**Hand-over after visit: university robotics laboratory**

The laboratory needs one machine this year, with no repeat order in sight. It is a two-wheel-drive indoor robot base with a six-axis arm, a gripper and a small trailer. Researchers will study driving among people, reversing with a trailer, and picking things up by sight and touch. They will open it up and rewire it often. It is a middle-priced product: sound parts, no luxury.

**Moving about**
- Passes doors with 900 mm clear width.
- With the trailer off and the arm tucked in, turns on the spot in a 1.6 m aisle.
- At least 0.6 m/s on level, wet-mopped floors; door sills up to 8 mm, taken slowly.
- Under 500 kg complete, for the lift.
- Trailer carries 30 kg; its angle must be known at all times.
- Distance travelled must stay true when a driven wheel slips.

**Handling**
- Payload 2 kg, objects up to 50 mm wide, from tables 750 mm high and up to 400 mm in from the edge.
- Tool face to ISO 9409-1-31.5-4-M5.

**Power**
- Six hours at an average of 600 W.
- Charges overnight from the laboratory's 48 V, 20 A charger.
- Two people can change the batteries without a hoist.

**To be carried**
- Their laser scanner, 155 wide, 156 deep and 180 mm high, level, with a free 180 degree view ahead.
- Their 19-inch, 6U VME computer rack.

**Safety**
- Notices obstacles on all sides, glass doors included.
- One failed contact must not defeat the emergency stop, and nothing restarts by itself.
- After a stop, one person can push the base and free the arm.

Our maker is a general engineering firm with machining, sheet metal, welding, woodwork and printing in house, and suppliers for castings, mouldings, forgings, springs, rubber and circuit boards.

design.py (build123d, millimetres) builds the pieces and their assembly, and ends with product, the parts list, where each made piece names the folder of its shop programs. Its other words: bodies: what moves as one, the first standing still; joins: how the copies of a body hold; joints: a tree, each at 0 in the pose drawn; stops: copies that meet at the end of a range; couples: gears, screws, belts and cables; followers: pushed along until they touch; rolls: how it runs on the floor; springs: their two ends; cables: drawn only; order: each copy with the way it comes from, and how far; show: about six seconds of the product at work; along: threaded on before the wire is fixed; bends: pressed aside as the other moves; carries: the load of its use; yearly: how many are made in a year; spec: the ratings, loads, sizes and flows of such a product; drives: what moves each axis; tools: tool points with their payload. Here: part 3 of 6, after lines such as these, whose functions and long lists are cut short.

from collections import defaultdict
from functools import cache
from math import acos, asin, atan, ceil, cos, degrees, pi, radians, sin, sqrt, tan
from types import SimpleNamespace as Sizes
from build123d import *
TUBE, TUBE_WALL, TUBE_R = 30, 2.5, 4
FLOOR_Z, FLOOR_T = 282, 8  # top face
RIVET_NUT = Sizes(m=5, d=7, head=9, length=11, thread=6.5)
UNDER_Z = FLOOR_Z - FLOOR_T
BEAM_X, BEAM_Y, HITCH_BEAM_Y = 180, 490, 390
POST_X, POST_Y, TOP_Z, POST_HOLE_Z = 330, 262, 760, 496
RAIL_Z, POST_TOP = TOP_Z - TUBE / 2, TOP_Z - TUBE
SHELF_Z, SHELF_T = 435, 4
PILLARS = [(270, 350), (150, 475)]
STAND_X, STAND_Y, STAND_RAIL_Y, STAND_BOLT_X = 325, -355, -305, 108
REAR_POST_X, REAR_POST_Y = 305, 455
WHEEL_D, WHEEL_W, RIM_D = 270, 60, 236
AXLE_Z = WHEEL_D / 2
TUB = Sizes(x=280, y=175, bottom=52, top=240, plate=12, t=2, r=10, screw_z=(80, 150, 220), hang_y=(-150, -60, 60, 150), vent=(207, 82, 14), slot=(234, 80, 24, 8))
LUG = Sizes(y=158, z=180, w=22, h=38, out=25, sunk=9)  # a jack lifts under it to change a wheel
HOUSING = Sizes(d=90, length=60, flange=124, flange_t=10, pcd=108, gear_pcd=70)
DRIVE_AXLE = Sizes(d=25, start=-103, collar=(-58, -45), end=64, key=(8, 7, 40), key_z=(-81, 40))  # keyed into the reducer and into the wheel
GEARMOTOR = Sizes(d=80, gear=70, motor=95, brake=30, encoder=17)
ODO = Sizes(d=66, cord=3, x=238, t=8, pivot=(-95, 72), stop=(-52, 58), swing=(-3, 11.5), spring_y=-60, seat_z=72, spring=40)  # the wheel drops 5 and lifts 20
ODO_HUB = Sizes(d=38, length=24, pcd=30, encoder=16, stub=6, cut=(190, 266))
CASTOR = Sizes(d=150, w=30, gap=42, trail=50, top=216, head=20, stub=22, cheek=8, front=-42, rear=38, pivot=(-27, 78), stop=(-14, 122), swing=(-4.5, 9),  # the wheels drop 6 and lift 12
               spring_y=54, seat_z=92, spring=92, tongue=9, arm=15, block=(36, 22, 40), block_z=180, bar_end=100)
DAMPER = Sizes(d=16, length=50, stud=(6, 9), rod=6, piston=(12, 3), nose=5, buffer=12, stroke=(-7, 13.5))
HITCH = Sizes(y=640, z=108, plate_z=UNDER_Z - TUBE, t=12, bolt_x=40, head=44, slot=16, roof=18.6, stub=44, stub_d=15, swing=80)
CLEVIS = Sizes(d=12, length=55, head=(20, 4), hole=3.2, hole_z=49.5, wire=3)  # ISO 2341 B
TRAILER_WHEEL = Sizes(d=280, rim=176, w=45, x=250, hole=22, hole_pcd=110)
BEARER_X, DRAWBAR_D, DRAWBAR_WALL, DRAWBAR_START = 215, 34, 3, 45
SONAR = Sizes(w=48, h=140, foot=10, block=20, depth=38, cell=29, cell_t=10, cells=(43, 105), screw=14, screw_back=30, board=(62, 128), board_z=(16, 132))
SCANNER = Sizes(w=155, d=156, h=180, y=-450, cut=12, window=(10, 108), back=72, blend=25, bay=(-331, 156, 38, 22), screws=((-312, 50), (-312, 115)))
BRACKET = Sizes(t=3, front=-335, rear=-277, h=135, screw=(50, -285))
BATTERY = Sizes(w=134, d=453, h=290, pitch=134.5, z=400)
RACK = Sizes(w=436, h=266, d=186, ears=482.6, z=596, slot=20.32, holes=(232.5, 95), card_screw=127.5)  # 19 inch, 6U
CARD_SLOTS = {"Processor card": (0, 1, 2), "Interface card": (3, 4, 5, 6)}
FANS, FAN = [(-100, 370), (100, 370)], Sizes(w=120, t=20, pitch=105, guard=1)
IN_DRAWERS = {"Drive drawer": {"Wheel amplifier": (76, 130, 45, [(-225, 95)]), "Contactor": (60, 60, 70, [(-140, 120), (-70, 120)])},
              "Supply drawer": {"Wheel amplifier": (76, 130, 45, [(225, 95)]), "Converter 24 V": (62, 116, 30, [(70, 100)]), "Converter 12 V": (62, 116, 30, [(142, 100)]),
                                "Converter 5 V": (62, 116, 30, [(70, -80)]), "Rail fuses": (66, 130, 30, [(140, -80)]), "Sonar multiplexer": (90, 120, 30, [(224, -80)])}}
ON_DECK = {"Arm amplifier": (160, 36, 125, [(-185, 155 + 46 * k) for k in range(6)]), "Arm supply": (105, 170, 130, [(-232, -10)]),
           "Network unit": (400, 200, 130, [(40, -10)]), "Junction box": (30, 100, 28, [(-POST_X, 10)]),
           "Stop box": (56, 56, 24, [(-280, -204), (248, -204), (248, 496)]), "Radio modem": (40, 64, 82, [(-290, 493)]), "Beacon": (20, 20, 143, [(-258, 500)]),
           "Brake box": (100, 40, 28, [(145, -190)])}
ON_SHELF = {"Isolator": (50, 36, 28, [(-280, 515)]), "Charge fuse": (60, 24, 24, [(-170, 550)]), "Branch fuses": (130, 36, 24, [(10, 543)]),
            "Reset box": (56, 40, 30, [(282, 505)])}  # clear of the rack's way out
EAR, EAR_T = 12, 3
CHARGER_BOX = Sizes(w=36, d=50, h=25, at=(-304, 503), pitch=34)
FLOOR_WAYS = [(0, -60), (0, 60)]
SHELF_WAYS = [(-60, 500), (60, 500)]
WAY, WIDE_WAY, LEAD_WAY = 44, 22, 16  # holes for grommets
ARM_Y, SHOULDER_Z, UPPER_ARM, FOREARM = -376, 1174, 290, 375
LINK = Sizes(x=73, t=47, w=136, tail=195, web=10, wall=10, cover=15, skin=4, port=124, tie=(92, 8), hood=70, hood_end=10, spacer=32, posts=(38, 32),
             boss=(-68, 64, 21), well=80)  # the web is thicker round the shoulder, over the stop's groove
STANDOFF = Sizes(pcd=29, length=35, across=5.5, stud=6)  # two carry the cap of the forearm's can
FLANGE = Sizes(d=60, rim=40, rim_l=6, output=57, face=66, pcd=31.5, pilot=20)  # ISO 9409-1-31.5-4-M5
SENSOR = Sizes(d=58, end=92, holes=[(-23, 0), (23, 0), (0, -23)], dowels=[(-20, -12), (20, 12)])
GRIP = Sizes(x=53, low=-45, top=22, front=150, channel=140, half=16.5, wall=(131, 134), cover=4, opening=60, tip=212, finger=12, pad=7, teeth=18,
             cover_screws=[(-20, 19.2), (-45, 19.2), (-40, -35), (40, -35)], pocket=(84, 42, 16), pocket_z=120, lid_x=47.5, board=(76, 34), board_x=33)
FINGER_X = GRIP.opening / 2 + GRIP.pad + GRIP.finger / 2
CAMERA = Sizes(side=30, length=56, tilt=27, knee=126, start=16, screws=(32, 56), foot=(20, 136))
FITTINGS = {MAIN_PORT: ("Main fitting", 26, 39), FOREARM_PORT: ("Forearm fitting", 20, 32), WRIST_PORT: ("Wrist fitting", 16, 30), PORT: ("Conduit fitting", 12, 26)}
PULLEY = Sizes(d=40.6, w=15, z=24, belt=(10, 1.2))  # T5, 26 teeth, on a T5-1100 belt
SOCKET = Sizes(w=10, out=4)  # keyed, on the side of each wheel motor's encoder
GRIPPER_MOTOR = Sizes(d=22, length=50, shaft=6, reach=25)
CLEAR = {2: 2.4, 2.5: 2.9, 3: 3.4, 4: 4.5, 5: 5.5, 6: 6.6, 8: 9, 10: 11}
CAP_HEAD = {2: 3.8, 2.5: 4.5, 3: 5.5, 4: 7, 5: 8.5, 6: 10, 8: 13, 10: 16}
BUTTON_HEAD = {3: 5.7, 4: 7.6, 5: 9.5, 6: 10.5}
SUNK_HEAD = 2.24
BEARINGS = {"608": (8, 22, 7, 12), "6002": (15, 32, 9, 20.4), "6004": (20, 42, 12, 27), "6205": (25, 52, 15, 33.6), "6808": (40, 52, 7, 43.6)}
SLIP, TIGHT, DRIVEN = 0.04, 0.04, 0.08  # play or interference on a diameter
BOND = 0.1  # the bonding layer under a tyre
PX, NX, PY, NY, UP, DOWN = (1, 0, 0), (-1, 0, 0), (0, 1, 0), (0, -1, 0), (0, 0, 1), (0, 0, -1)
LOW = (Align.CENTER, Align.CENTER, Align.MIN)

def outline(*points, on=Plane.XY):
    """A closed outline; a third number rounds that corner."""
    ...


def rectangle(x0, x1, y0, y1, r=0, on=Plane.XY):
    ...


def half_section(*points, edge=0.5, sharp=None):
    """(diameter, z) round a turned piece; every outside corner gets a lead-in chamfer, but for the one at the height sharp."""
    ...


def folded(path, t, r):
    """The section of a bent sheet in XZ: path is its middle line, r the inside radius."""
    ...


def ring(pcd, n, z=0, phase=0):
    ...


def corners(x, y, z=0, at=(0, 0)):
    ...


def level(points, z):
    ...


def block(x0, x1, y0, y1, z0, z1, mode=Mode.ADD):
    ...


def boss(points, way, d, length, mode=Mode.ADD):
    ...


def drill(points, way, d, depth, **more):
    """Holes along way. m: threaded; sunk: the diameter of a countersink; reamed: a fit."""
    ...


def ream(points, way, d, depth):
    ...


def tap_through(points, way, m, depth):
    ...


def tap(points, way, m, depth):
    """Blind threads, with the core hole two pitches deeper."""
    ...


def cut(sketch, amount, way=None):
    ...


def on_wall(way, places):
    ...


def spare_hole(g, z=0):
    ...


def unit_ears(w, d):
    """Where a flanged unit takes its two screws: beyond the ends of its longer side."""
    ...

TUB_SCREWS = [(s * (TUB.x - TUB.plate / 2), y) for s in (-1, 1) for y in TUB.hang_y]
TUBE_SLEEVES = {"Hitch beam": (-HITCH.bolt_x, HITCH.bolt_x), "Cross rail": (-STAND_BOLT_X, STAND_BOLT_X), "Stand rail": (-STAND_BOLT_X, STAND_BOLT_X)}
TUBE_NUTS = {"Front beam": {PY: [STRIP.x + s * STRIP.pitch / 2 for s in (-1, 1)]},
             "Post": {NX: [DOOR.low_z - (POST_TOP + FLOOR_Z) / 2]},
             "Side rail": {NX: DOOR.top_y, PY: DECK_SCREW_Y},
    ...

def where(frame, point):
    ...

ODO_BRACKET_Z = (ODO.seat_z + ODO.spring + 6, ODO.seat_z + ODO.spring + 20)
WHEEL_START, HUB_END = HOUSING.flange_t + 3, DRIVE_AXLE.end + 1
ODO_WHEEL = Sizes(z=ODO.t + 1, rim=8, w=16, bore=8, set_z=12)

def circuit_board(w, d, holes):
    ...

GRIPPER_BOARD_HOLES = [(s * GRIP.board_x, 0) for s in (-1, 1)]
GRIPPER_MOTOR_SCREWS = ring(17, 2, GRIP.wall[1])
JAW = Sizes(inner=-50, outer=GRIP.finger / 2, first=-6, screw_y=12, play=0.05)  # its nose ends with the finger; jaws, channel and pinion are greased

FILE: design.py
@cache
def make_gripper_body():
    with BuildPart() as part:
        g = GRIP
        extrude(rectangle(-g.x, g.x, g.low, g.top, 3, on=Plane.XY.offset(SENSOR.end)), g.front - SENSOR.end)
        block(-g.x, g.x, -g.half, g.half, g.channel, g.front, Mode.SUBTRACT)
        drill([(0, 0, SENSOR.end)], UP, 24, g.wall[0] - SENSOR.end)
        drill([(0, 0, g.channel)], DOWN, 22, g.channel - g.wall[1])
        drill([(0, 0, g.wall[1])], DOWN, 10, 3)
        drill(GRIPPER_MOTOR_SCREWS, DOWN, CLEAR[2], 3)
        drill(level(SENSOR.holes, g.front), DOWN, 8, 15)
        drill(level(SENSOR.holes, SENSOR.end), UP, CLEAR[4], g.front - SENSOR.end)
        ream(level(SENSOR.dowels, SENSOR.end), UP, 4, 7)
        tap(level(g.cover_screws, g.front), DOWN, 3, 7)
        w, length, deep = g.pocket  # for the driver board
        cut(rectangle(-w / 2, w / 2, g.pocket_z - length / 2, g.pocket_z + length / 2, 6, on=Plane.XZ.offset(-g.low)), deep, PY)
        tap([(x, g.low + deep, g.pocket_z) for x, _ in GRIPPER_BOARD_HOLES], PY, 3, 7)
        tap([(s * g.lid_x, g.low, g.pocket_z) for s in (-1, 1)], PY, 3, 8)
        drill([(8, g.low + deep, SENSOR.end + 11)], PY, 6.6, -g.low - deep)  # motor wires
        drill([(-20, g.low + 8, SENSOR.end)], UP, 6.6, 10)  # tool lead
        tap([(s * CAMERA.foot[0], g.top, CAMERA.foot[1]) for s in (-1, 1)], NY, 3, 7)
    return part.part


@cache
def make_gripper_board():
    return circuit_board(*GRIP.board, GRIPPER_BOARD_HOLES)


@cache
def make_board_cover():
    with BuildPart() as part:
        extrude(rectangle(-GRIP.x + 1, GRIP.x - 1, -GRIP.pocket[1] / 2 - 4, GRIP.pocket[1] / 2 + 4, 4), 1.5)
        drill([(s * GRIP.lid_x, 0, 0) for s in (-1, 1)], UP, CLEAR[3], 1.5)
    return part.part


@cache
def make_jaw_cover():
    with BuildPart() as part:
        g = GRIP
        extrude(rectangle(-g.x, g.x, g.low, g.top, 3), g.cover)
        drill([(0, 0, 0)], UP, PINION.hub + 0.6, g.cover)
        drill(level(g.cover_screws, 0), UP, CLEAR[3], g.cover)
        drill(level(SENSOR.holes, 0), UP, 8, g.cover)  # with the fingers open, the whole gripper is unscrewed through these
        for s in (-1, 1):
            cut(rectangle(*sorted((s * (FINGER_X - g.opening / 2 - g.finger / 2 - 0.5), s * (FINGER_X + g.finger / 2))), *sorted((s * 7, s * 17))), g.cover)
            cut(rectangle(*sorted((0, s * 10)), *sorted((0, s * 10))), g.cover)
    return part.part


def jaw_blank():
    block(JAW.inner, JAW.outer, GRIP.teeth / 2 - 1, GRIP.half - JAW.play, JAW.play, GRIP.front - GRIP.channel - JAW.play)
    tap_through([(0, JAW.screw_y, 0)], UP, 4, GRIP.front - GRIP.channel)


BACKLASH = 0.08
# A tooth of the open jaw stands over the pinion's axis.
JAW_GAPS = [x for k in range(-4, 14) if JAW.inner - pi / 2 < (x := -FINGER_X + (k + 0.5) * pi) < JAW.first]


@cache
def make_jaw():
    """A rack of module 1."""
    with BuildPart() as part:
        jaw_blank()
        line, half, flank = GRIP.teeth / 2, (pi / 2 + BACKLASH) / 2, tan(radians(20))
        for x in JAW_GAPS:
            cut(outline((x - half - 1.2 * flank, line - 1.2), (x + half + 1.2 * flank, line - 1.2), (x + half - 1.25 * flank, line + 1.25), (x - half + 1.25 * flank, line + 1.25)), GRIP.front - GRIP.channel)
    return part.part


PINION = Sizes(width=9, hub=15, length=15.5, set_z=12.3)


def pinion_blank():
    p = PINION
    revolve(half_section((GRIPPER_MOTOR.shaft, 0), (GRIP.teeth + 2, 0), (GRIP.teeth + 2, p.width), (p.hub, p.width), (p.hub, p.length), (GRIPPER_MOTOR.shaft, p.length), edge=0.3), Axis.Z)
    tap_through([(p.hub / 2, 0, p.set_z)], NX, 4, p.hub / 2)


@cache
def make_pinion():
    """Module 1, involute."""
    with BuildPart() as part:
        pinion_blank()
        r = GRIP.teeth / 2
        base, root = r * cos(radians(20)), r - 1.25
        involute = lambda radius: tan(acos(base / radius)) - acos(base / radius)
        half = lambda radius: (pi / 2 + BACKLASH) / (2 * r) - involute(r) + involute(max(radius, base))
        flank = lambda side, radii: [(q * cos(half(q)), side * q * sin(half(q))) for q in radii]
        radii = [base + (r + 1.2 - base) * k / 4 for k in range(5)]
        with BuildSketch() as gap:
            with BuildLine():
                for side in (-1, 1):
                    Spline(*flank(side, radii))
                Polyline(*flank(-1, [base, root]), *flank(1, [root, base]))
                Line(*flank(-1, radii[-1:]), *flank(1, radii[-1:]))
            make_face()
        with BuildSketch() as gaps:
            with PolarLocations(0, GRIP.teeth, start_angle=90):
                add(gap.sketch)
        cut(gaps.sketch, PINION.width)
    return part.part


FINGER_L = GRIP.tip - GRIP.front


@cache
def make_finger():
    """X is the way of the tool; its root runs in the cover's slot."""
    with BuildPart() as part:
        extrude(outline((0, 7.5), (7, 7.5), (7, -7, 3), (FINGER_L, -7, 2), (FINGER_L, 7, 2), (14, 7), (14, 16.5, 1), (0, 16.5)), GRIP.finger / 2, both=True)
        drill([(0, JAW.screw_y, 0)], PX, CLEAR[4], 14)
    return part.part


@cache
def make_finger_pad():
    with BuildPart() as part:
        extrude(rectangle(-22, 0, -7, 7, 2), GRIP.pad)
    return part.part


CAMERA_REACH = CAMERA.start + CAMERA.length - 6
CAMERA_BRACKET_PATH = [(-tan(radians(CAMERA.tilt / 2)) - CAMERA_REACH * cos(radians(CAMERA.tilt)), 1 + CAMERA_REACH * sin(radians(CAMERA.tilt))), (-tan(radians(CAMERA.tilt / 2)), 1), (18, 1)]
ON_SLOPE = Pos(0, 0, 2) * Rot(0, CAMERA.tilt, 0)


@cache
def make_camera_bracket():
    """X is the way of the tool; the camera lies on the slope."""
    with BuildPart() as part:
        extrude(folded(CAMERA_BRACKET_PATH, 2, 2), CAMERA.foot[0] + 6, both=True)
        drill([(CAMERA.foot[1] - CAMERA.knee, s * CAMERA.foot[0], 0) for s in (-1, 1)], UP, CLEAR[3], 2)
        drill([where(ON_SLOPE, (-x, 0, 0)) for x in CAMERA.screws], -ON_SLOPE.z_axis.direction, CLEAR[3], 2)
    return part.part


# ================================================================ bought: fasteners and bearings
def hex_socket(m, z):
    with BuildSketch(Plane.XY.offset(z)) as socket:
        RegularPolygon(0.38 * m, 6, major_radius=False)
    cut(socket.sketch, 0.45 * m, DOWN)


@cache
def make_cap_screw(m, length):
    with BuildPart() as part:
        revolve(half_section((0, -length), (m, -length), (m, 0), (CAP_HEAD[m], 0), (CAP_HEAD[m], m), (0, m), edge=0), Axis.Z)
        hex_socket(m, m)
    return part.part


@cache
def make_button_screw(m, length):
    with BuildPart() as part:
        d = BUTTON_HEAD[m]
        revolve(half_section((0, -length), (m, -length), (m, 0), (d, 0), (d, 0.1 * m), (0.85 * d, 0.33 * m), (m, 0.55 * m), (0, 0.55 * m), edge=0), Axis.Z)
        hex_socket(0.8 * m, 0.55 * m)
    return part.part


@cache
def make_sunk_screw(m, length):
    with BuildPart() as part:
        revolve(half_section((0, -length), (m, -length), (m, (1 - SUNK_HEAD) * m / 2), (SUNK_HEAD * m, 0), (0, 0), edge=0), Axis.Z)
        hex_socket(0.8 * m, 0)
    return part.part


@cache
def make_set_screw(m, length):
    with BuildPart() as part:
        revolve(half_section((0, -length), (m, -length), (m, 0), (0, 0), edge=0.1 * m), Axis.Z)
        hex_socket(0.65 * m, 0)
    return part.part


@cache
def make_tapping_screw(d, length):
    with BuildPart() as part:
        revolve(half_section((0, -length), (0.2 * d, -length), (d, 0.8 * d - length), (d, 0), (1.9 * d, 0), (1.9 * d, 0.48 * d), (1.24 * d, 0.83 * d), (0, 0.83 * d), edge=0), Axis.Z)
    return part.part


@cache
def make_dowel(d, length):
    with BuildPart() as part:
        revolve(half_section((0, 0), (d, 0), (d, length), (0, length), edge=0.1 * d), Axis.Z)
    return part.part


@cache
def make_sleeve(bore, d, length, edge=0):
    with BuildPart() as part:
        revolve(half_section((bore, 0), (d, 0), (d, length), (bore, length), edge=edge), Axis.Z)
    return part.part


def make_inner_ring(name):
    bore, _, width, shoulder = BEARINGS[name]
    return make_sleeve(bore, shoulder, width, 0.3)


def make_outer_ring(name):
    _, d, width, shoulder = BEARINGS[name]
    return make_sleeve(shoulder + 0.1, d, width, 0.3)


@cache
def make_key():
    with BuildPart() as part:
        w, h, length = DRIVE_AXLE.key
        with BuildSketch() as shape:
            SlotOverall(length, w)
        extrude(shape.sketch, h)
    return part.part


def tyre(rim, d, w, r):
    with BuildPart() as part:
        revolve(outline(((rim + BOND) / 2, 0), (d / 2, 0, r), (d / 2, w, r), ((rim + BOND) / 2, w), on=Plane.XZ), Axis.Z)
    return part.part


@cache
def make_drive_tyre():
    return tyre(RIM_D, WHEEL_D, WHEEL_W, 5)


@cache
def make_trailer_tyre():
    return tyre(TRAILER_WHEEL.rim, TRAILER_WHEEL.d, TRAILER_WHEEL.w, 12)


@cache
def make_measuring_tread():  # drawn stretched, as it sits
    with BuildPart() as part:
        Torus((ODO.d - ODO.cord) / 2, ODO.cord / 2)
    return part.part


DAMPER_REACH = CASTOR.spring - 2 * CASTOR.tongue  # from the seat's tongue down to the arm's
DAMPER_PISTON = 4 - DAMPER.length - DAMPER.stroke[0]


@cache
def make_damper_case():
    d, (stud, length), (bore, t) = DAMPER, DAMPER.stud, DAMPER.piston
    low, high = DAMPER_PISTON + d.stroke[0], DAMPER_PISTON + t + d.stroke[1]
    return knob((0, length), (stud, length), (stud, 0), (d.d, 0), (d.d, -d.length), (d.rod + 0.1, -d.length), (d.rod + 0.1, low), (bore + 0.1, low), (bore + 0.1, high), (0, high))


@cache
def make_damper_plunger():
    with BuildPart() as part:
        d, (piston, t), foot = DAMPER, DAMPER.piston, DAMPER.nose - DAMPER_REACH
        revolve(half_section((0, foot - 1), (d.d, foot - 1), (d.d, foot), (d.rod, foot), (d.rod, DAMPER_PISTON), (piston, DAMPER_PISTON), (piston, DAMPER_PISTON + t), (0, DAMPER_PISTON + t), edge=0), Axis.Z)
        with BuildSketch(Plane.XZ) as dome:
            with Locations((0, d.d / 2 - DAMPER_REACH)):
                Circle(d.d / 2)
            add(rectangle(0, d.d, -DAMPER_REACH, foot - 1), mode=Mode.INTERSECT)
        revolve(dome.sketch, Axis.Z)
    return part.part


@cache
def make_tube_plug():  # its ribs are drawn as one face
    with BuildPart() as part:
        half, inner = TUBE / 2, TUBE / 2 - TUBE_WALL + DRIVEN / 2
        extrude(rectangle(-half, half, -half, half, TUBE_R), 4)
        extrude(rectangle(-inner, inner, -inner, inner, TUBE_R - TUBE_WALL), -10)
    return part.part

@cache
def make_drawbar_plug():
    with BuildPart() as part:
        bore = DRAWBAR_D - 2 * DRAWBAR_WALL + DRIVEN
        revolve(half_section((0, -12), (bore, -12), (bore, 0), (DRAWBAR_D, 0), (DRAWBAR_D, 4), (0, 4)), Axis.Z)
    return part.part


FITTING_L, GLAND_L, FITTING_THREAD = 20, 14, 5


def fitting(thread, bore, d, length):
    with BuildPart() as part:
        revolve(half_section((bore, -FITTING_THREAD), (thread, -FITTING_THREAD), (thread, 0), (d - 4, 0), (d - 4, 6), (d, 6), (d, length), (bore, length)), Axis.Z)
        with BuildSketch() as nut:
            RegularPolygon(max(d / 2, 0.6 * thread + 1), 6)
            Circle(bore / 2, mode=Mode.SUBTRACT)
        extrude(nut.sketch, 5)
    return part.part


@cache
def make_conduit_fitting(thread):
    return fitting(thread, *FITTINGS[thread][1:], FITTING_L)


@cache
def make_lead_gland():
    return fitting(8, 5, 13, GLAND_L)


@cache
def make_standoff():
    with BuildPart() as part:
        with BuildSketch() as shape:
            RegularPolygon(STANDOFF.across / 2, 6, major_radius=False)
        extrude(shape.sketch, STANDOFF.length)
        boss([(0, 0, 0)], DOWN, 3, STANDOFF.stud)
        drill([(0, 0, STANDOFF.length)], DOWN, 3, 8)
    return part.part


@cache
def make_grommet(hole, t):
    with BuildPart() as part:
        bore, lip = hole - 8, hole + 3
        revolve(half_section((bore, -2), (lip, -2), (lip, 0), (hole, 0), (hole, t), (lip, t), (lip, t + 2), (bore, t + 2)), Axis.Z)
    return part.part


@cache
def make_tie_mount():
    with BuildPart() as part:
        extrude(rectangle(-6, 6, -11, 11, 2), 12)
        block(-3, 3, -11, 11, 8.5, 10.5, Mode.SUBTRACT)
        drill([(0, 0, 0)], UP, 4, 7.5)
    return part.part


@cache
def make_rivet_nut():
    """As set in a tube's wall."""
    n = RIVET_NUT
    with BuildPart() as part:
        revolve(half_section((n.m + 0.6, 0), (n.head, 0), (n.d, (n.d - n.head) / 2), (n.d, -TUBE_WALL), (n.head, -TUBE_WALL), (n.head, -4), (n.d, -4), (n.d, -n.length), (n.m, -n.length),
                             (n.m, n.thread - n.length), (n.m + 0.6, n.thread - n.length), edge=0), Axis.Z)
    return part.part


def make_spring_pin(d, length):  # drawn as it sits in its hole, without the slit
    return make_sleeve(0.6 * d, d + TIGHT, length, 0.5)


def flat(d, z0, z1, mode=Mode.SUBTRACT):
    block(d / 2 - 0.5, d / 2 + 1, -d / 2, d / 2, z0, z1, mode)


def flatted_bore(d, z0, z1):
    with BuildSketch(Plane.XY.offset(z0)) as bore:
        Circle(d / 2)
        with Locations((d - 0.5, 0)):
            Rectangle(d, d, mode=Mode.SUBTRACT)
    cut(bore.sketch, z1 - z0)


def gear_length(g):
    return g.nose_l + g.flange_t + g.pilot_l


def make_gear_case(g):
    """Circular spline and the outer ring of the crossed-roller bearing."""
    with BuildPart() as part:
        seat, bore = -g.nose_l - g.flange_t, g.out + 0.1
        revolve(half_section((bore, -3), (g.nose - 0.1, -3), (g.nose - 0.1, -g.nose_l), (g.flange, -g.nose_l), (g.flange, seat), (g.pilot - SLIP, seat), (g.pilot - SLIP, -gear_length(g)),
                             (bore, -gear_length(g))), Axis.Z)
        drill(ring(g.pcd, g.n, seat, g.phase), UP, CLEAR[g.m], g.flange_t)
        if g.spare is not None:
            drill(spare_hole(g, seat), UP, CLEAR[g.m], g.flange_t)
    return part.part


def make_gear_output(g):
    """Output flange and flexspline."""
    with BuildPart() as part:
        d, floor = g.out - SLIP, -g.deep - 3
        revolve(half_section((g.bore, 0), (d, 0), (d, -gear_length(g)), (d - 2, -gear_length(g)), (d - 2, floor), (g.bore, floor), edge=0.4), Axis.Z)
        drill(ring(g.out_pcd, g.out_n), DOWN, g.out_m, g.deep)
    return part.part


def make_wave_generator(g, stub=0):
    with BuildPart() as part:
        low, high = 1 - gear_length(g), -g.nose_l - g.flange_t
        boss([(0, 0, low)], UP, g.out - 2.2, high - low)
        if stub:
            boss([(0, 0, low)], DOWN, g.shaft, stub)
            flat(g.shaft, low - stub, low - stub + PULLEY.w + 1)
        else:
            flatted_bore(g.shaft + SLIP, low, high)
    return part.part


def motor_end(m):
    return -m.length - m.brake[1] - m.encoder[1]


def socket_at(m):
    """The mouth of a motor's socket: Z points out of it, and X along its rows."""
    carrier, bearing, r, z = m.socket
    return Rot(0, 0, bearing) * Plane((r, 0, z), x_dir=PY, z_dir=PX if carrier == "side" else DOWN).location * Pos(0, 0, m.plug.socket)


def keyed(length, width, on=Plane.XY):
    return outline((-length / 2, -width / 2), (length / 2, -width / 2), (length / 2, width / 2 - 1.5), (length / 2 - 1.5, width / 2), (-length / 2, width / 2), on=on)


def socket(m):
    (length, width, _), mouth = m.plug.hood, Plane(socket_at(m))
    extrude(rectangle(-length / 2, length / 2, -width / 2, width / 2, on=mouth), m.plug.socket + 3 * (m.socket[0] == "side"), dir=-mouth.z_dir)
    cut(keyed(*m.plug.nose[:2], on=mouth), m.plug.nose[2], -mouth.z_dir)


def make_plug(plug):
    """Its lead leaves the hood at the back or at either end."""
    with BuildPart() as part:
        (length, width, high), (nose_l, nose_w, deep) = plug.hood, plug.nose
        extrude(rectangle(-length / 2, length / 2, -width / 2, width / 2, 1.5), high, dir=UP)
        extrude(keyed(nose_l + TIGHT, nose_w + TIGHT), deep - 0.2, dir=DOWN)
    return part.part


def make_stator(m):
    with BuildPart() as part:
        bore, room = m.shaft + 0.1, 0.62 * m.d
        revolve(half_section((bore, 2), (m.pilot - SLIP, 2), (m.pilot - SLIP, 0), (m.d, 0), (m.d, -m.length), (bore, -m.length), (bore, 3 - m.length), (room, 3 - m.length),
                             (room, -2 * m.m - 1), (bore, -2 * m.m - 1)), Axis.Z)
        drill(ring(m.pcd, 4, 0, 45), DOWN, m.m, 2 * m.m)
        if m.socket and m.socket[0] != "encoder":
            socket(m)
    return part.part


def make_rotor(m):
    with BuildPart() as part:
        d, front, back, end = 0.62 * m.d - 1, -2 * m.m - 2, 4 - m.length, motor_end(m) + 3
        revolve(half_section((m.bore, m.reach), (m.shaft, m.reach), (m.shaft, front), (d, front), (d, back), (m.shaft, back), (m.shaft, end), (m.bore, end), edge=0.3), Axis.Z)
        flat(m.shaft, 5, m.reach)
    return part.part


def make_brake(m):
    with BuildPart() as part:
        d, length = m.brake
        revolve(half_section((m.shaft + 0.1, -m.length), (d, -m.length), (d, -m.length - length), (m.shaft + 0.1, -m.length - length)), Axis.Z)
    return part.part


def make_encoder(m):
    with BuildPart() as part:
        (d, length), end = m.encoder, motor_end(m)
        revolve(half_section((m.shaft + 0.1, end + length), (d, end + length), (d, end), (m.bore, end), (m.bore, end + 2), (m.shaft + 0.1, end + 2)), Axis.Z)
        if not m.socket:
            x, half = d / 2 + SOCKET.out, SOCKET.w / 2
            block(d / 2 - 2, x, -half, half, end, end + length)
            cut(outline((1 - half, end + 1), (half - 1, end + 1), (half - 2, end + length - 1), (2 - half, end + length - 1), on=Plane.YZ.offset(x)), 3, NX)
        elif m.socket[0] == "encoder":
            socket(m)
            drill(ring(STANDOFF.pcd, 2, end, 90), UP, 3, STANDOFF.stud)
    return part.part


WHEEL_MOTOR = Sizes(d=GEARMOTOR.d, length=GEARMOTOR.motor, pilot=40, pcd=65, m=5, shaft=10, bore=0, reach=20, brake=(70, GEARMOTOR.brake), encoder=(56, GEARMOTOR.encoder), socket=None)


@cache
def make_wheel_reducer():
    with BuildPart() as part:
        g, seat = GEARMOTOR, BEARINGS["6205"][1] - SLIP
        revolve(half_section((40.1, 1.5), (seat, 1.5), (seat, 0), (g.d, 0), (g.d, -g.gear), (56, -g.gear), (56, -18), (40.1, -18)), Axis.Z)
        drill(ring(HOUSING.gear_pcd, 4), DOWN, 6, 12)
    return part.part


@cache
def make_wheel_reducer_output():
    """A hollow shaft with a DIN 6885 keyway."""
    with BuildPart() as part:
        a, floor = DRIVE_AXLE, HOUSING.length + DRIVE_AXLE.start - 1
        revolve(half_section((0, floor), (a.d, floor), (a.d, 1), (40, 1), (40, -19), (55, -19), (55, -62), (10.4, -62), (10.4, -49), (0, -49)), Axis.Z)
        block(0, a.d / 2 + 3.3, -a.key[0] / 2, a.key[0] / 2, floor, 1, Mode.SUBTRACT)
    return part.part


def shaft_unit(d, length, pilot, shaft, holes, m):
    """The case of a small gearmotor; its face is at z = 0."""
    with BuildPart() as part:
        revolve(half_section((shaft + 0.1, 2), (pilot, 2), (pilot, 0), (d, 0), (d, -length), (0, -length), (0, 4 - length), (shaft + 0.1, 4 - length)), Axis.Z)
        drill(level(holes, 0), DOWN, m, 2 * m + 1)
    return part.part


def unit_shaft(d, back, reach):
    with BuildPart() as part:
        revolve(half_section((0, 5 - back), (d, 5 - back), (d, reach), (0, reach), edge=0.3), Axis.Z)
        flat(d, 8, reach)
    return part.part


@cache
def make_measuring_encoder():
    """It has no bearings: its code wheel is pushed onto the axle."""
    with BuildPart() as part:
        h = ODO_HUB
        revolve(half_section((12.2, 0), (h.d, 0), (h.d, -h.encoder), (0, -h.encoder), (0, 2 - h.encoder), (12.2, 2 - h.encoder)), Axis.Z)
        drill(ring(h.pcd, 3, 0, 30), DOWN, CLEAR[3], h.encoder)
    return part.part


def make_code_wheel():
    return make_sleeve(ODO_HUB.stub - TIGHT / 2, 12, ODO_HUB.encoder - 4)


@cache
def make_gripper_motor():
    return shaft_unit(GRIPPER_MOTOR.d, GRIPPER_MOTOR.length, 10 - SLIP, GRIPPER_MOTOR.shaft, GRIPPER_MOTOR_SCREWS, 2)


@cache
def make_gripper_motor_shaft():
    return unit_shaft(GRIPPER_MOTOR.shaft, GRIPPER_MOTOR.length, GRIPPER_MOTOR.reach)


@cache
def make_hitch_encoder():
    """It rides on its shaft; a spring-steel tether keeps it from turning."""
    with BuildPart() as part:
        revolve(half_section((22.1, 3), (56, 3), (56, 34), (22.1, 34)), Axis.Z)
        for s in (-1, 1):
            block(*sorted((s * 26, s * 40)), -6, 6, 0, 0.5)
            block(*sorted((s * 26, s * 26.5)), -6, 6, 0, 4)
        drill(ring(68, 2), UP, CLEAR[4], 0.5)
    return part.part


@cache
def make_hitch_encoder_hub():  # its clamp ring stands free above the case
    return knob((HITCH.stub_d, 3), (22, 3), (22, 35), (30, 35), (30, HITCH.stub - 1), (HITCH.stub_d, HITCH.stub - 1))


@cache
def make_clevis_pin():
    with BuildPart() as part:
        c, d = CLEVIS, CLEVIS.d - 0.06
        revolve(half_section((0, -c.length), (d, -c.length), (d, 0), (c.head[0], 0), (c.head[0], c.head[1]), (0, c.head[1]), edge=1), Axis.Z)
        drill([(c.d / 2, 0, -c.hole_z)], NX, c.hole, c.d)
    return part.part


@cache
def make_r_clip():
    """Its straight leg lies on X, through the pin; the bowed one presses on the pin's side."""
    with BuildPart() as part:
        side = (CLEVIS.d + CLEVIS.wire) / 2 - 0.05
        with BuildLine() as path:
            Line((-22, 0), (32, 0))
            ThreePointArc((32, 0), (40, 8), (32, 16))
            FilletPolyline((32, 16), (26, 16), (14, side), (-8, side), (-20, 13), radius=6)
        with BuildSketch(Plane.YZ.offset(-22)) as wire:
            Circle(CLEVIS.wire / 2)
        sweep(wire.sketch, path.line)
    return part.part


@cache
def make_pulley():  # the teeth of pulleys and belt are left out
    with BuildPart() as part:
        d, w = PULLEY.d, PULLEY.w
        revolve(half_section((0, 0), (d + 5, 0), (d + 5, 2), (d, 2), (d, w - 2), (d + 5, w - 2), (d + 5, w), (0, w), edge=0), Axis.Z)
        flatted_bore(10 + SLIP, 0, w)
        drill([(d / 2, 0, w / 2)], NX, 4, d / 2)
    return part.part


@cache
def make_elbow_belt():
    with BuildPart() as part:
        with BuildSketch() as loop:
            SlotCenterToCenter(UPPER_ARM + LINK.tail, PULLEY.d + 2 * PULLEY.belt[1])
            SlotCenterToCenter(UPPER_ARM + LINK.tail, PULLEY.d, mode=Mode.SUBTRACT)
        extrude(loop.sketch, PULLEY.belt[0] / 2, both=True)
    return part.part


# ================================================================ bought: sensors
@cache
def make_transducer():
    with BuildPart() as part:
        d = SONAR.cell
        revolve(half_section((0, 0), (d, 0), (d, SONAR.cell_t + 1), (d - 5, SONAR.cell_t + 1), (d - 9, SONAR.cell_t - 3), (0, SONAR.cell_t - 3)), Axis.Z)
    return part.part


@cache
def make_home_switch(d, length):
    return knob((0, -length), (d, -length), (d, 0), (0, 0))


SCANNER_REAR = SCANNER.y + SCANNER.d
SCANNER_PLUGS = [Plane((SCANNER.bay[3] - SCANNER.w / 2, *SCANNER.bay[:2]), x_dir=PY, z_dir=NX).location, Pos(-10, SCANNER_REAR - 24, SCANNER.h)]


@cache
def make_scanner():
    with BuildPart() as part:
        s, half = SCANNER, SCANNER.w / 2
        extrude(outline((-half, s.y + s.cut, 6), (s.cut - half, s.y, 6), (half - s.cut, s.y, 6), (half, s.y + s.cut, 6), (half, SCANNER_REAR), (-half, SCANNER_REAR)), s.h)
        chamfer(part.edges().group_by(Axis.Z)[0].filter_by(Axis.Y), 2.5)
        block(-half, half, s.y, SCANNER_REAR - s.back, *s.window, Mode.SUBTRACT)
        block(-half + 10, half - 10, s.y, SCANNER_REAR - 50, s.h - 5, s.h, Mode.SUBTRACT)
        block(-half, half, s.y, s.y + 50, s.h - 5, s.h, Mode.SUBTRACT)
        block(-32, 32, s.y, s.y + 14, s.h - 24, s.h, Mode.SUBTRACT)
        y, z, size, deep = s.bay
        cut(rectangle(y - size / 2, y + size / 2, z - size / 2, z + size / 2, 4, on=Plane.YZ.offset(-half)), deep, PX)
        back, low, reach = SCANNER_REAR - s.back, s.window[0], s.blend + 2
        for side in (-1, 1):
            extrude(outline((back + 1, low - 1), (back + 1, low + reach), (back, low + reach), (back, low, s.blend), (back - reach, low), (back - reach, low - 1), on=Plane.YZ.offset(side * half)), 3.5, dir=(-side, 0, 0))
            drill([(side * half, y, z - BRACKET.t) for y, z in s.screws], (-side, 0, 0), 6, 12)
    return part.part


@cache
def make_scanner_window():
    with BuildPart() as part:
        s, (low, high), back = SCANNER, SCANNER.window, SCANNER_REAR - SCANNER.back
        with Locations((0, s.y + s.w / 2, 0)):
            add(Solid.revolve(half_section((0, low), (142, low), (142, low + 18), (132, low + 26), (100, low + 28), (108, high - 14), (136, high - 10), (136, high), (0, high), edge=0).face(), 360, Axis.Z))
        block(-s.w, s.w, back, back + s.d, low, high, Mode.SUBTRACT)
        block(4 - s.w / 2, s.w / 2 - 4, back - 3, back, low, high)
    return part.part


@cache
def make_scanner_lamps():
    with BuildPart() as part:
        block(-32, 32, SCANNER.y, SCANNER.y + 14, SCANNER.h - 24, SCANNER.h - 6)
        chamfer(part.edges().filter_by(Axis.X).group_by(Axis.Z)[-1].sort_by(Axis.Y)[0], 8)
    return part.part


@cache
def make_scanner_plug():
    with BuildPart() as part:
        extrude(rectangle(-9, 9, -16, 16, 3), 22, taper=6)
    return part.part


@cache
def make_force_sensor():
    with BuildPart() as part:
        f, d = FLANGE, SENSOR.d
        revolve(half_section((0, f.face - 3), (f.pilot - SLIP, f.face - 3), (f.pilot - SLIP, f.face), (d, f.face), (d, f.face + 15), (d - 4, f.face + 15), (d - 4, f.face + 18), (d, f.face + 18),
                             (d, SENSOR.end), (0, SENSOR.end)), Axis.Z)
        drill(ring(f.pcd, 4, f.face, 45), UP, CLEAR[5], 8)
        drill(ring(f.pcd, 4, f.face + 8, 45), UP, 9.5, SENSOR.end - f.face)
        drill(ring(f.pcd, 1, f.face, 90), UP, 5.05, 6)
        drill(level(SENSOR.holes, SENSOR.end), DOWN, 4, 8)
        drill(level(SENSOR.dowels, SENSOR.end), DOWN, 4.03, 5)
        drill([(0, 0, SENSOR.end)], DOWN, 24, 12)  # its open centre
    return part.part


@cache
def make_camera():
    with BuildPart() as part:
        c = CAMERA
        extrude(rectangle(-c.side / 2, c.side / 2, 0, c.side, 2, on=Plane.YZ.offset(-c.start)), c.length, dir=NX)
        for d, length in ((17, 8), (21, 18)):
            boss([(-c.start + (d > 20) * 4, 0, c.side / 2)], PX, d, length - (d > 20) * 2)
        drill([(-c.start + 20, 0, c.side / 2)], NX, 15, 3)
        boss([(-c.start - c.length, 0, c.side / 2)], NX, 9, 12)
        drill([(-x, 0, 0) for x in c.screws], UP, 3, 6)
    return part.part


# ================================================================ bought: supply and electronics
def flanged_case(w, d, h):
    """A closed case with an ear at each end of its longer side."""
    extrude(rectangle(-w / 2, w / 2, -d / 2, d / 2, 2), h)
    for x, y in unit_ears(w, d):
        block(x - EAR / 2 - (x > 0) - 3 * (x == 0), x + EAR / 2 + (x < 0) + 3 * (x == 0), y - EAR / 2 - (y > 0) - 3 * (y == 0), y + EAR / 2 + (y < 0) + 3 * (y == 0), 0, EAR_T)
    drill(level(unit_ears(w, d), 0), UP, CLEAR[4], EAR_T)


def size_of(name):
    return (IN_DRAWERS["Drive drawer"] | IN_DRAWERS["Supply drawer"] | ON_DECK | ON_SHELF)[name][:3]


@cache
def make_power_unit(name):
    """An amplifier, converter or switch box: a ribbed case with a terminal strip."""
    with BuildPart() as part:
        w, d, h = size_of(name)
        flanged_case(w, d, h)
        for k in range(1, int(w // 12)):
            block(12 * k - w / 2 - 2, 12 * k - w / 2 + 2, 22 - d / 2, d / 2, h - 5, h, Mode.SUBTRACT)
        block(5 - w / 2, w / 2 - 5, 3 - d / 2, 15 - d / 2, h, h + 8)
    return part.part


@cache
def make_plain_unit(name):
    with BuildPart() as part:
        flanged_case(*size_of(name))
        chamfer(part.edges().group_by(Axis.Z)[-1], 1.5)
    return part.part


@cache
def make_arm_amplifier():
    with BuildPart() as part:
        w, d, h = size_of("Arm amplifier")
        flanged_case(w, d, h)
        block(-w / 2 - 14, -w / 2, 5, 17, 72, 112)  # encoder and command plug
        boss([(-w / 2, -11, 42)], NX, 13, 16)  # motor plug
        for z in range(15, h - 10, 14):
            block(20 - w / 2, w / 2, d / 2 - 6, d / 2, z, z + 6, Mode.SUBTRACT)
    return part.part


@cache
def make_arm_supply():
    with BuildPart() as part:
        w, d, h = size_of("Arm supply")
        flanged_case(w, d, h)
        for z in range(30, h - 10, 12):
            block(-w / 2, 2 - w / 2, 20 - d / 2, d / 2 - 20, z, z + 5, Mode.SUBTRACT)
    return part.part


@cache
def make_supply_face():
    with BuildPart() as part:
        w, d, h = size_of("Arm supply")
        block(-w / 2, w / 2, -d / 2 - 2, -d / 2, 14, h)
        for x0, x1, z0, z1 in ((-46, -24, 84, 124), (18, 44, 96, 110), (-46, -26, 30, 58), (-14, 8, 30, 58), (22, 40, 28, 58)):  # sockets, switch and display
            block(x0, x1, -d / 2 - 2, -d / 2, z0, z1, Mode.SUBTRACT)
        boss([(-11, -d / 2 - 2, z) for z in (84, 116)], NY, 12, 8)
    return part.part


@cache
def make_network_unit():
    with BuildPart() as part:
        w, d, h = size_of("Network unit")
        flanged_case(w, d, h)
        block(-w / 2, w / 2, -d / 2, 8 - d / 2, 0, 76, Mode.SUBTRACT)
        for x in (-170, -130, -90, -35):
            block(x - 13, x + 13, -d / 2, 20 - d / 2, 60, 70, Mode.SUBTRACT)
        block(-w / 2, w / 2, -d / 2, 10 - d / 2, 38, 41, Mode.SUBTRACT)
    return part.part


def knob(*profile):
    with BuildPart() as part:
        revolve(half_section(*profile), Axis.Z)
    return part.part


BUTTON_COLLAR = 11


@cache
def make_stop_box():
    with BuildPart() as part:
        add(make_plain_unit("Stop box"))
        boss([(0, 0, size_of("Stop box")[2])], UP, 28, BUTTON_COLLAR)
        drill([(0, 0, 0)], UP, 22, 4)  # cable entry
    return part.part


@cache
def make_stop_button():
    return knob((0, BUTTON_COLLAR), (22, BUTTON_COLLAR), (22, 16), (42, 20), (42, 28), (30, 33), (0, 34))


@cache
def make_modem_lamp():
    with BuildPart() as part:
        w, d, _ = size_of("Radio modem")
        boss([(-w / 2, 10 - d / 2, 18)], NX, 9, 3)
        fillet(part.edges().sort_by(Axis.X)[0], 2)
    return part.part


@cache
def make_beacon_lens():
    return knob((0, 0), (18, 0), (18, 14), (10, 19), (0, 19))


@cache
def make_isolator_key():
    with BuildPart() as part:
        Cylinder(9, 12, align=LOW)
        block(-4, 4, -16, 16, 12, 28)
    return part.part


@cache
def make_reset_box():  # one button resets the stop, the other frees the wheel brakes while it is held
    with BuildPart() as part:
        add(make_plain_unit("Reset box"))
        boss([(s * 14, 0, size_of("Reset box")[2]) for s in (-1, 1)], UP, 20, 8)
    return part.part


@cache
def make_brake_box():  # each button frees one brake of the arm while it is held, and lies sunk in a collar
    with BuildPart() as part:
        add(make_plain_unit("Brake box"))
        buttons = [(19 * k, 0, size_of("Brake box")[2]) for k in range(-2, 3)]
        boss(buttons, UP, 17, 7)
        drill([(x, y, z + 7) for x, y, z in buttons], DOWN, 14, 2)
        drill([(0, 0, 0)], UP, WIDE_WAY + 6, 4)  # cable entry
    return part.part


@cache
def make_charging_socket():
    with BuildPart() as part:
        c = CHARGER_BOX
        extrude(rectangle(-c.w / 2, c.w / 2, -c.d / 2, c.d / 2, 3), -c.h)
        drill([(0, s * c.pitch / 2, 0) for s in (-1, 1)], DOWN, CLEAR[4], c.h)
        drill([(0, 0, -c.h)], UP, 16, 12)
    return part.part


TERMINAL_Y, TERMINAL_Z = 16 - BATTERY.d / 2, BATTERY.h - 26


@cache
def make_battery():
    with BuildPart() as part:
        b = BATTERY
        extrude(rectangle(-b.w / 2, b.w / 2, -b.d / 2, b.d / 2, 5), b.h)
        chamfer(part.edges().group_by(Axis.Z)[0], 3)
        for s in (-1, 1):
            block(s * 36 - 20, s * 36 + 20, -b.d / 2, 32 - b.d / 2, TERMINAL_Z, b.h, Mode.SUBTRACT)
        boss([(36, TERMINAL_Y, TERMINAL_Z)], UP, 18, 14)
        drill([(0, y, b.h) for y in (-150, -100, -50, 50, 100, 150)], DOWN, 22, 2)
        drill([(-36, TERMINAL_Y, TERMINAL_Z)], DOWN, 8, 14)
        for s in (-1, 1):  # a grip in each side
            block(*sorted((s * b.w / 2, s * (b.w / 2 - 18))), -55, 55, b.h - 50, b.h - 22, Mode.SUBTRACT)
    return part.part


@cache
def make_terminal_cap():
    with BuildPart() as part:
        extrude(rectangle(-16, 16, -15, 14, 4), 22)
    return part.part


@cache
def make_main_fuse():  # it is bolted straight onto the first plus pole
    with BuildPart() as part:
        add(make_terminal_cap())
        drill([(0, 0, 0)], UP, CLEAR[8], 10)
        drill([(0, 0, 10)], UP, 15, 12)
    return part.part


def slot_x(k):
    return (k - 10) * RACK.slot


CARD_SCREWS = [(slot_x(k), s * RACK.card_screw) for slots in CARD_SLOTS.values() for k in slots for s in (-1, 1)]


@cache
def make_card_rack():
    """Z points out of its open face; the slots without cards are closed, and hold its supply."""
    with BuildPart() as part:
        r, x, y = RACK, RACK.w / 2, RACK.h / 2
        block(-x, x, -y, y, -r.d, 0)
        block(3 - x, x - 3, -y, y, 22 - r.d, -10, Mode.SUBTRACT)
        block(3 - x, slot_x(6.5), 11 - y, y - 11, -10, 0, Mode.SUBTRACT)
        block(slot_x(15), x - 3, 12 - y, y - 12, 22 - r.d, -10)
        for s in (-1, 1):
            block(*sorted((s * (x - 3), s * r.ears / 2)), -y, y, 0, 3)
        drill(corners(*r.holes), UP, CLEAR[6], 3)
        drill(level(CARD_SCREWS, 0), DOWN, 2.5, 8)
    return part.part


def vme_card(sockets):
    with BuildPart() as part:
        block(-10, 10, -131, 131, 0, 2.5)
        block(-7, -5.4, -116.7, 116.7, 22 - RACK.d, 0)
        for y in (-60, 0, 60):
            block(-5.4, 2, y - 22, y + 22, -120, -40)
        for s in (-1, 1):
            block(-8, 8, s * 112 - 4, s * 112 + 4, 2.5, 22)
        for y, length in sockets:
            block(-5, 5, y - length / 2, y + length / 2, 2.5, 9)
        drill([(0, s * RACK.card_screw, 0) for s in (-1, 1)], UP, CLEAR[2.5], 2.5)
    return part.part


@cache
def make_processor_card():
    return vme_card([(-60, 26), (-20, 26), (40, 36)])


@cache
def make_interface_card():
    return vme_card([(-45, 64), (45, 64)])


@cache
def make_fan():  # frame and impeller are one piece
    with BuildPart() as part:
        extrude(rectangle(-FAN.w / 2, FAN.w / 2, -FAN.w / 2, FAN.w / 2, 6), FAN.t)
        drill([(0, 0, 0)], UP, 114, FAN.t)
        boss([(0, 0, 2)], UP, 42, FAN.t - 4)
        with Locations((0, 0, FAN.t / 2)), PolarLocations(38.5, 7):
            Box(40, 22, 1.5, rotation=(35, 0, 0))
        drill(corners(FAN.pitch / 2, FAN.pitch / 2), UP, CLEAR[4], FAN.t)
    return part.part


# ================================================================ how it goes together
PLACES, BODIES, JOINS, JOINTS = defaultdict(list), {"base": []}, [], []
COUPLES, STOPS, SPRINGS, DRIVES, TYRES, FOLLOWERS, BENDS = [], [], [], [], [], [], []


def frame(origin, x, z):
    return Plane(origin, x_dir=x, z_dir=z).location


def heading(at, way):
    return [round(v, 6) for v in where(at, way) - at.position]


def spot(at, point=(0, 0, 0)):
    return [round(v, 4) for v in where(at, point)]


def copy_of(piece, at, body="base"):
    PLACES[piece].append(at)
    name = f"{piece}-{len(PLACES[piece])}"
    BODIES.setdefault(body, []).append(name)
    return name


def join(kind, first, *others):
    JOINS.extend([other, first, kind] for other in others)


def hinge(name, on, moves, at, way=UP, **more):
    JOINTS.append({"name": name, "type": "hinge", "on": on, "moves": moves, "at": spot(at), "axis": heading(at, way), **more})


class Bench:
    """A run of assembly steps. A piece's way in is given in its own coordinates."""

    def __init__(self, name, body="base"):
        self.name, self.body, self.steps = name, body, []

    def step(self, names, way, travel):
        self.steps.append({"put": names, "from": way, "travel": travel} if self.steps else {"put": names})

    def put(self, piece, at, way=UP, travel=60, body=None):
        name = copy_of(piece, at, body or self.body)
        self.step([name], heading(at, way), travel)
        return name

    def unit(self, parts, way=UP, travel=60):
        """The parts of one bought unit, each as (piece, place, body); the first gives the way."""
        names = [copy_of(*p) for p in parts]
        self.step(names, heading(parts[0][1], way), travel)
        return names

    def laid(self, piece, at, how):
        name = copy_of(piece, at, self.body)
        self.steps.append({"put": [name], "in_place": how})
        return name

    def screws(self, kind, size, length, at, points, out=UP, body=None, travel=0):
        piece = f"{kind} screw {'' if kind == 'Tapping' else 'M'}{size}x{length}"
        names = [copy_of(piece, at * Plane(p, z_dir=out).location, body or self.body) for p in points]
        self.step(names, heading(at, out), travel or length + 4)
        return names

    def bearing(self, name, at, way, shaft_body, seat_body):
        return self.unit([(f"Bearing {name} inner ring", at, shaft_body), (f"Bearing {name} outer ring", at, seat_body)], way, 80)

    def take(self, group, at, way, travel):
        self.steps += [{"group": group.name, "steps": group.steps}, {"put": ["@" + group.name], "from": heading(at, way), "travel": travel}]


def copies(piece):
    return [(f"{piece}-{k}", at) for k, at in enumerate(PLACES[piece], 1)]


def rivet_nuts(bench, *pieces):
    for piece in pieces:
        for tube, at in copies(piece):
            for way, places in TUBE_NUTS[piece].items():
                join("stake", tube, *[bench.put("Rivet nut", at * Plane(p, z_dir=-Vector(way)).location, UP, 15) for p in on_wall(way, places)])


def grommets(bench, owner, hole, t, places):
    join("snap", owner, *[bench.put(f"Grommet {hole}x{t}", at, UP, 20) for at in places])


# Every screw in a wheel, castor, hitch, shaft or arm joint goes in with medium threadlocker.
# Dowels are m6 in H7 holes and are drawn at their nominal size
HERE, FLIP, BOTH = Location(), Rot(180, 0, 0), (-1, 1)
SIDES = {"left": HERE, "right": Rot(0, 0, 180)}
shop = Bench("robot")

# ---------------------------------------------------------------- frame: MIG fillet welds
floor = shop.put("Floor plate", Pos(0, 0, UNDER_Z))
beam_z = UNDER_Z - TUBE / 2
join("weld", floor, *[shop.put("Long beam", frame((s * BEAM_X, 0, beam_z), UP, PY), NX) for s in BOTH])
join("weld", floor, shop.put("Front beam", frame((0, -BEAM_Y, beam_z), DOWN, PX), PX))
join("weld", floor, *[shop.put("Hitch beam", frame((0, y, beam_z), UP, PX), NX) for y in (HITCH_BEAM_Y, BEAM_Y)])
posts = {(s, e): shop.put("Post", Pos(s * POST_X, e * POST_Y, (FLOOR_Z + POST_TOP) / 2) * Rot(0, 0, 90 - 90 * s)) for s in BOTH for e in BOTH}
join("weld", floor, *posts.values())
shelves = {}
for e, piece in ((-1, "Front shelf"), (1, "Rear shelf")):
    pillars = [shop.put("Pillar", Pos(s * x, e * y, (FLOOR_Z + SHELF_Z - SHELF_T) / 2)) for s in BOTH for x, y in PILLARS]
    shelves[e] = shop.put(piece, Pos(0, 0, SHELF_Z - SHELF_T), UP, 330)
    join("weld", floor, *pillars)
    join("weld", shelves[e], *pillars, posts[-1, e], posts[1, e])
rails = {e: shop.put("Cross rail", frame((0, e * POST_Y, RAIL_Z), UP, PX), PX) for e in BOTH}
stand, back = [], []
for s in BOTH:
    side_rail = shop.put("Side rail", frame((s * POST_X, 0, RAIL_Z), (s, 0, 0), (0, s, 0)), PX)
    for e in BOTH:
        join("weld", rails[e], posts[s, e], side_rail)
    stand_post = shop.put("Stand post", Pos(s * STAND_X, STAND_Y, (SHELF_Z + POST_TOP) / 2) * Rot(0, 0, 180))
    tie = shop.put("Stand tie", frame((s * STAND_X, (STAND_Y - POST_Y) / 2, POST_TOP - TUBE / 2), NX, PY), (-s, 0, 0))
    join("weld", stand_post, shelves[-1], tie)
    join("weld", tie, posts[s, -1])
    rear_post = shop.put("Rear post", Pos(s * REAR_POST_X, REAR_POST_Y, (SHELF_Z + POST_TOP) / 2) * Rot(0, 90 - 90 * s, 0), (0, 0, s))
    rear_tie = shop.put("Rear tie", frame((s * REAR_POST_X, (REAR_POST_Y + POST_Y) / 2, RAIL_Z), (s, 0, 0), PY), PX)
    join("weld", rear_post, shelves[1])
    join("weld", rear_tie, rails[1])
    stand.append((stand_post, tie))
    back += [rear_post, rear_tie]
stand_rails = [shop.put("Stand rail", frame((0, y, RAIL_Z), UP, PX), PX) for y in (STAND_Y, STAND_RAIL_Y)]
for rail, carriers in zip(stand_rails, zip(*stand)):
    join("weld", rail, *carriers)
join("weld", shop.put("Rear rail", frame((0, REAR_POST_Y, RAIL_Z), UP, PX), PX), *back)
for piece, places in TUBE_SLEEVES.items():
    for tube, at in copies(piece):
        way = 1 if piece == "Hitch beam" else -1
        join("weld", tube, *[shop.put("Crush sleeve", at * frame((-way * TUBE / 2, 0, z), UP, (way, 0, 0)), DOWN, 35) for z in places])

rivet_nuts(shop, "Front beam", "Post", "Side rail", "Rear post", "Rear tie", "Rear rail")
grommets(shop, floor, WAY, FLOOR_T, [Pos(x, y, UNDER_Z) for x, y in FLOOR_WAYS])
grommets(shop, shelves[1], WAY, SHELF_T, [Pos(x, y, SHELF_Z - SHELF_T) for x, y in SHELF_WAYS])
for rail, y in zip(stand_rails, (STAND_Y, STAND_RAIL_Y)):
    join("press", rail, *[shop.put("Tube plug", frame((s * (STAND_X + TUBE / 2), y, RAIL_Z), UP, (s, 0, 0))) for s in BOTH])


SOCKETS = {}


def servo(bench, name, m, at, body, rotor_body):
    """A motor with its brake and encoder; gives stator and rotor."""
    parts = [(f"{name} stator", at, body), (f"{name} rotor", at, rotor_body), (f"{name} encoder", at, body)] + [(f"{name} brake", at, body)] * bool(m.brake[1])
    names = bench.unit(parts, DOWN)
    SOCKETS[name] = Sizes(body=body, at=at * socket_at(m), plug=m.plug, carrier=names[2 if m.socket[0] == "encoder" else 0])
    return names[:2]


def plug_in(bench, name, travel=20):
    s = SOCKETS[f"{name} motor"]
    join("press", s.carrier, bench.put(s.plug.piece, s.at, UP, travel, s.body))

# ---------------------------------------------------------------- drives and measuring wheels
for side, turn in SIDES.items():
    arm_body, odo_body, wheel_body, rotor_body = f"{side} measuring arm", f"{side} measuring wheel", f"{side} wheel", f"{side} wheel rotor"
    plate_at, arm_at = turn * frame((TUB.x - TUB.plate, 0, 0), PY, PX), turn * frame((ODO.x, 0, 0), PY, PX)
    hub_at, pivot_at = arm_at * Pos(0, ODO.d / 2, 0), arm_at * Pos(*ODO.pivot, 0)
    odo = Bench(arm_body, arm_body)
    hub, back_at, wheel_at = odo.put("Measuring hub", hub_at), hub_at * Pos(0, 0, -ODO_HUB.length), hub_at * Pos(0, 0, ODO_WHEEL.z)
    rings = [odo.bearing("608", at, way, odo_body, arm_body) for at, way in ((back_at, DOWN), (hub_at * Pos(0, 0, -BEARINGS["608"][2]), UP))]
    odo_axle = odo.put("Measuring axle", hub_at, body=odo_body)
    join("press", hub, *[r[1] for r in rings])
    join("press", odo_axle, *[r[0] for r in rings])
    join("press", odo_axle, odo.unit([("Measuring encoder", back_at, arm_body), ("Code wheel", back_at * Pos(0, 0, 3 - ODO_HUB.encoder), odo_body)], DOWN)[1])
    odo.screws("Cap", 3, 25, back_at, ring(ODO_HUB.pcd, 3, -ODO_HUB.encoder, 30), DOWN)
    odo_arm = odo.put("Measuring arm", arm_at)
    odo.screws("Sunk", 3, 16, hub_at, ring(ODO_HUB.pcd, 3, ODO.t, 90))
    odo_wheel = odo.put("Measuring wheel", wheel_at, body=odo_body)
    odo.screws("Set", 3, 6, wheel_at, [(ODO_WHEEL.bore / 2 - 0.5 + 6, 0, ODO_WHEEL.set_z)], PX, odo_body)
    tread = odo.put("Measuring tread", wheel_at * Pos(0, 0, ODO_WHEEL.rim / 2), body=odo_body)
    join("press", odo_wheel, tread)
    cheek = Bench(f"{side} tub side")
    plate = cheek.put("Tub side", plate_at)
    stop_pin = cheek.put("Dowel 6x40", arm_at * Pos(*ODO.stop, 1), DOWN)
    join("press", plate, stop_pin)
    cheek.put("Pivot sleeve", pivot_at, DOWN)
    cheek.take(odo, arm_at, DOWN, 60)
    cheek.put("Washer M6", pivot_at * Pos(0, 0, -1.7), DOWN)
    cheek.screws("Cap", 6, 40, pivot_at, [(0, 0, -1.7)], DOWN)
    spring_at = turn * Pos(ODO.x + ODO.t / 2, ODO.spring_y, ODO.seat_z)
    spring = cheek.put("Measuring spring", spring_at, body=arm_body)
    cheek.put("Spring bracket", spring_at * frame((0, 0, ODO.spring), PX, NY), PY, 190)
    cheek.screws("Sunk", 4, 20, plate_at, [(ODO.spring_y, z, TUB.plate) for z in ODO_BRACKET_Z])
    for s in BOTH:
        cheek.put("Jack lug", plate_at * Pos(s * LUG.y, LUG.z, TUB.plate))
    cheek.screws("Cap", 8, 25, plate_at, [(s * LUG.y, LUG.z, TUB.plate + LUG.out - LUG.sunk) for s in BOTH])
    shop.take(cheek, HERE, DOWN, 260)
    shop.screws("Sunk", 6, 20, turn, level(TUB_SCREWS[-4:], FLOOR_Z))
    hinge(arm_body, "base", arm_body, pivot_at, range=ODO.swing, holds_by="load")
    hinge(odo_body, arm_body, odo_body, hub_at)
    STOPS += [{"joint": arm_body, "at": end, "between": [odo_arm, stop_pin]} for end in ODO.swing]
    SPRINGS.append({"copy": spring, "from": [arm_body, spot(spring_at)], "to": ["base", spot(spring_at, (0, 0, ODO.spring))]})
    TYRES.append([odo_body, tread])

    case_at = turn * frame((TUB.x, 0, AXLE_Z), PY, PX)
    axle_at, gear_at = case_at * Rot(0, 0, -90), case_at * Pos(0, 0, -HOUSING.length)
    motor_at, width = gear_at * Pos(0, 0, -GEARMOTOR.gear), BEARINGS["6205"][2]
    drive = Bench(f"{side} drive")
    _, output, stator, rotor, *_ = drive.unit([("Wheel reducer", gear_at, "base"), ("Wheel reducer output", gear_at * Rot(0, 0, -90), wheel_body), ("Wheel motor stator", motor_at, "base"),
                                               ("Wheel motor rotor", motor_at, rotor_body), ("Wheel motor brake", motor_at, "base"), ("Wheel motor encoder", motor_at * Rot(0, 0, 90), "base")])
    key_places, shaft = [axle_at * frame((DRIVE_AXLE.d / 2 - 4, 0, z), UP, PX) for z in DRIVE_AXLE.key_z], Bench(f"{side} axle", wheel_body)
    axle = shaft.put("Drive axle", axle_at)
    join("press", axle, shaft.put("Key", key_places[0], UP, 20))
    drive.take(shaft, axle_at, UP, 60)
    first = drive.unit([(f"Bearing 6205 {ring_name} ring", case_at * Pos(0, 0, DRIVE_AXLE.collar[1]), body) for ring_name, body in (("inner", wheel_body), ("outer", "base"))], UP, 120)
    drive.put("Axle spacer", case_at * Pos(0, 0, DRIVE_AXLE.collar[1] + width), UP, 110, wheel_body)
    housing = drive.put("Axle housing", case_at, UP, 140)
    drive.screws("Cap", 6, 70, case_at, ring(HOUSING.gear_pcd, 4))
    second = drive.bearing("6205", case_at * Pos(0, 0, HOUSING.flange_t - width), UP, wheel_body, "base")
    drive.put("Wheel spacer", case_at, UP, 70, wheel_body)
    join("press", axle, output, first[0], second[0], drive.put("Key", key_places[1], UP, 20, wheel_body))
    join("press", housing, first[1], second[1])
    shop.take(drive, case_at, UP, 380)
    shop.screws("Sunk", 8, 20, case_at, ring(HOUSING.pcd, 4, HOUSING.flange_t, 45))
    wheel = Bench(wheel_body, wheel_body)
    rim = wheel.put("Drive wheel", axle_at)
    tread = wheel.put("Drive tyre", axle_at * Pos(0, 0, WHEEL_START), UP, 70)
    join("glue", rim, tread)  # a wheel maker casts the tread onto the primed rim and grinds it
    shop.take(wheel, case_at, UP, 80)
    shop.put("Hub cap", axle_at * Pos(0, 0, HUB_END), body=wheel_body)
    shop.screws("Sunk", 8, 25, axle_at, [(0, 0, HUB_END + 7)], body=wheel_body)
    hinge(wheel_body, "base", wheel_body, Pos(case_at.position), PX)
    hinge(rotor_body, "base", rotor_body, Pos(motor_at.position), PX)
    COUPLES.append({"follows": rotor_body, "drive": wheel_body, "ratio": 60, "between": [rotor, output], "unit": True})
    DRIVES.append({"joint": wheel_body, "by": [stator, rotor], "rated": 30, "peak": 70, "speed": 300, "brake": True})
    TYRES.append([wheel_body, tread])

shop.put("Tub", Pos(0, 0, TUB.bottom - TUB.t) * Rot(0, 0, 90), DOWN, 240)
for e in BOTH:
    shop.screws("Button", 5, 12, HERE, [(s * (TUB.x - TUB.plate / 2), e * (TUB.y + TUB.t), z) for s in BOTH for z in TUB.screw_z], (0, e, 0))
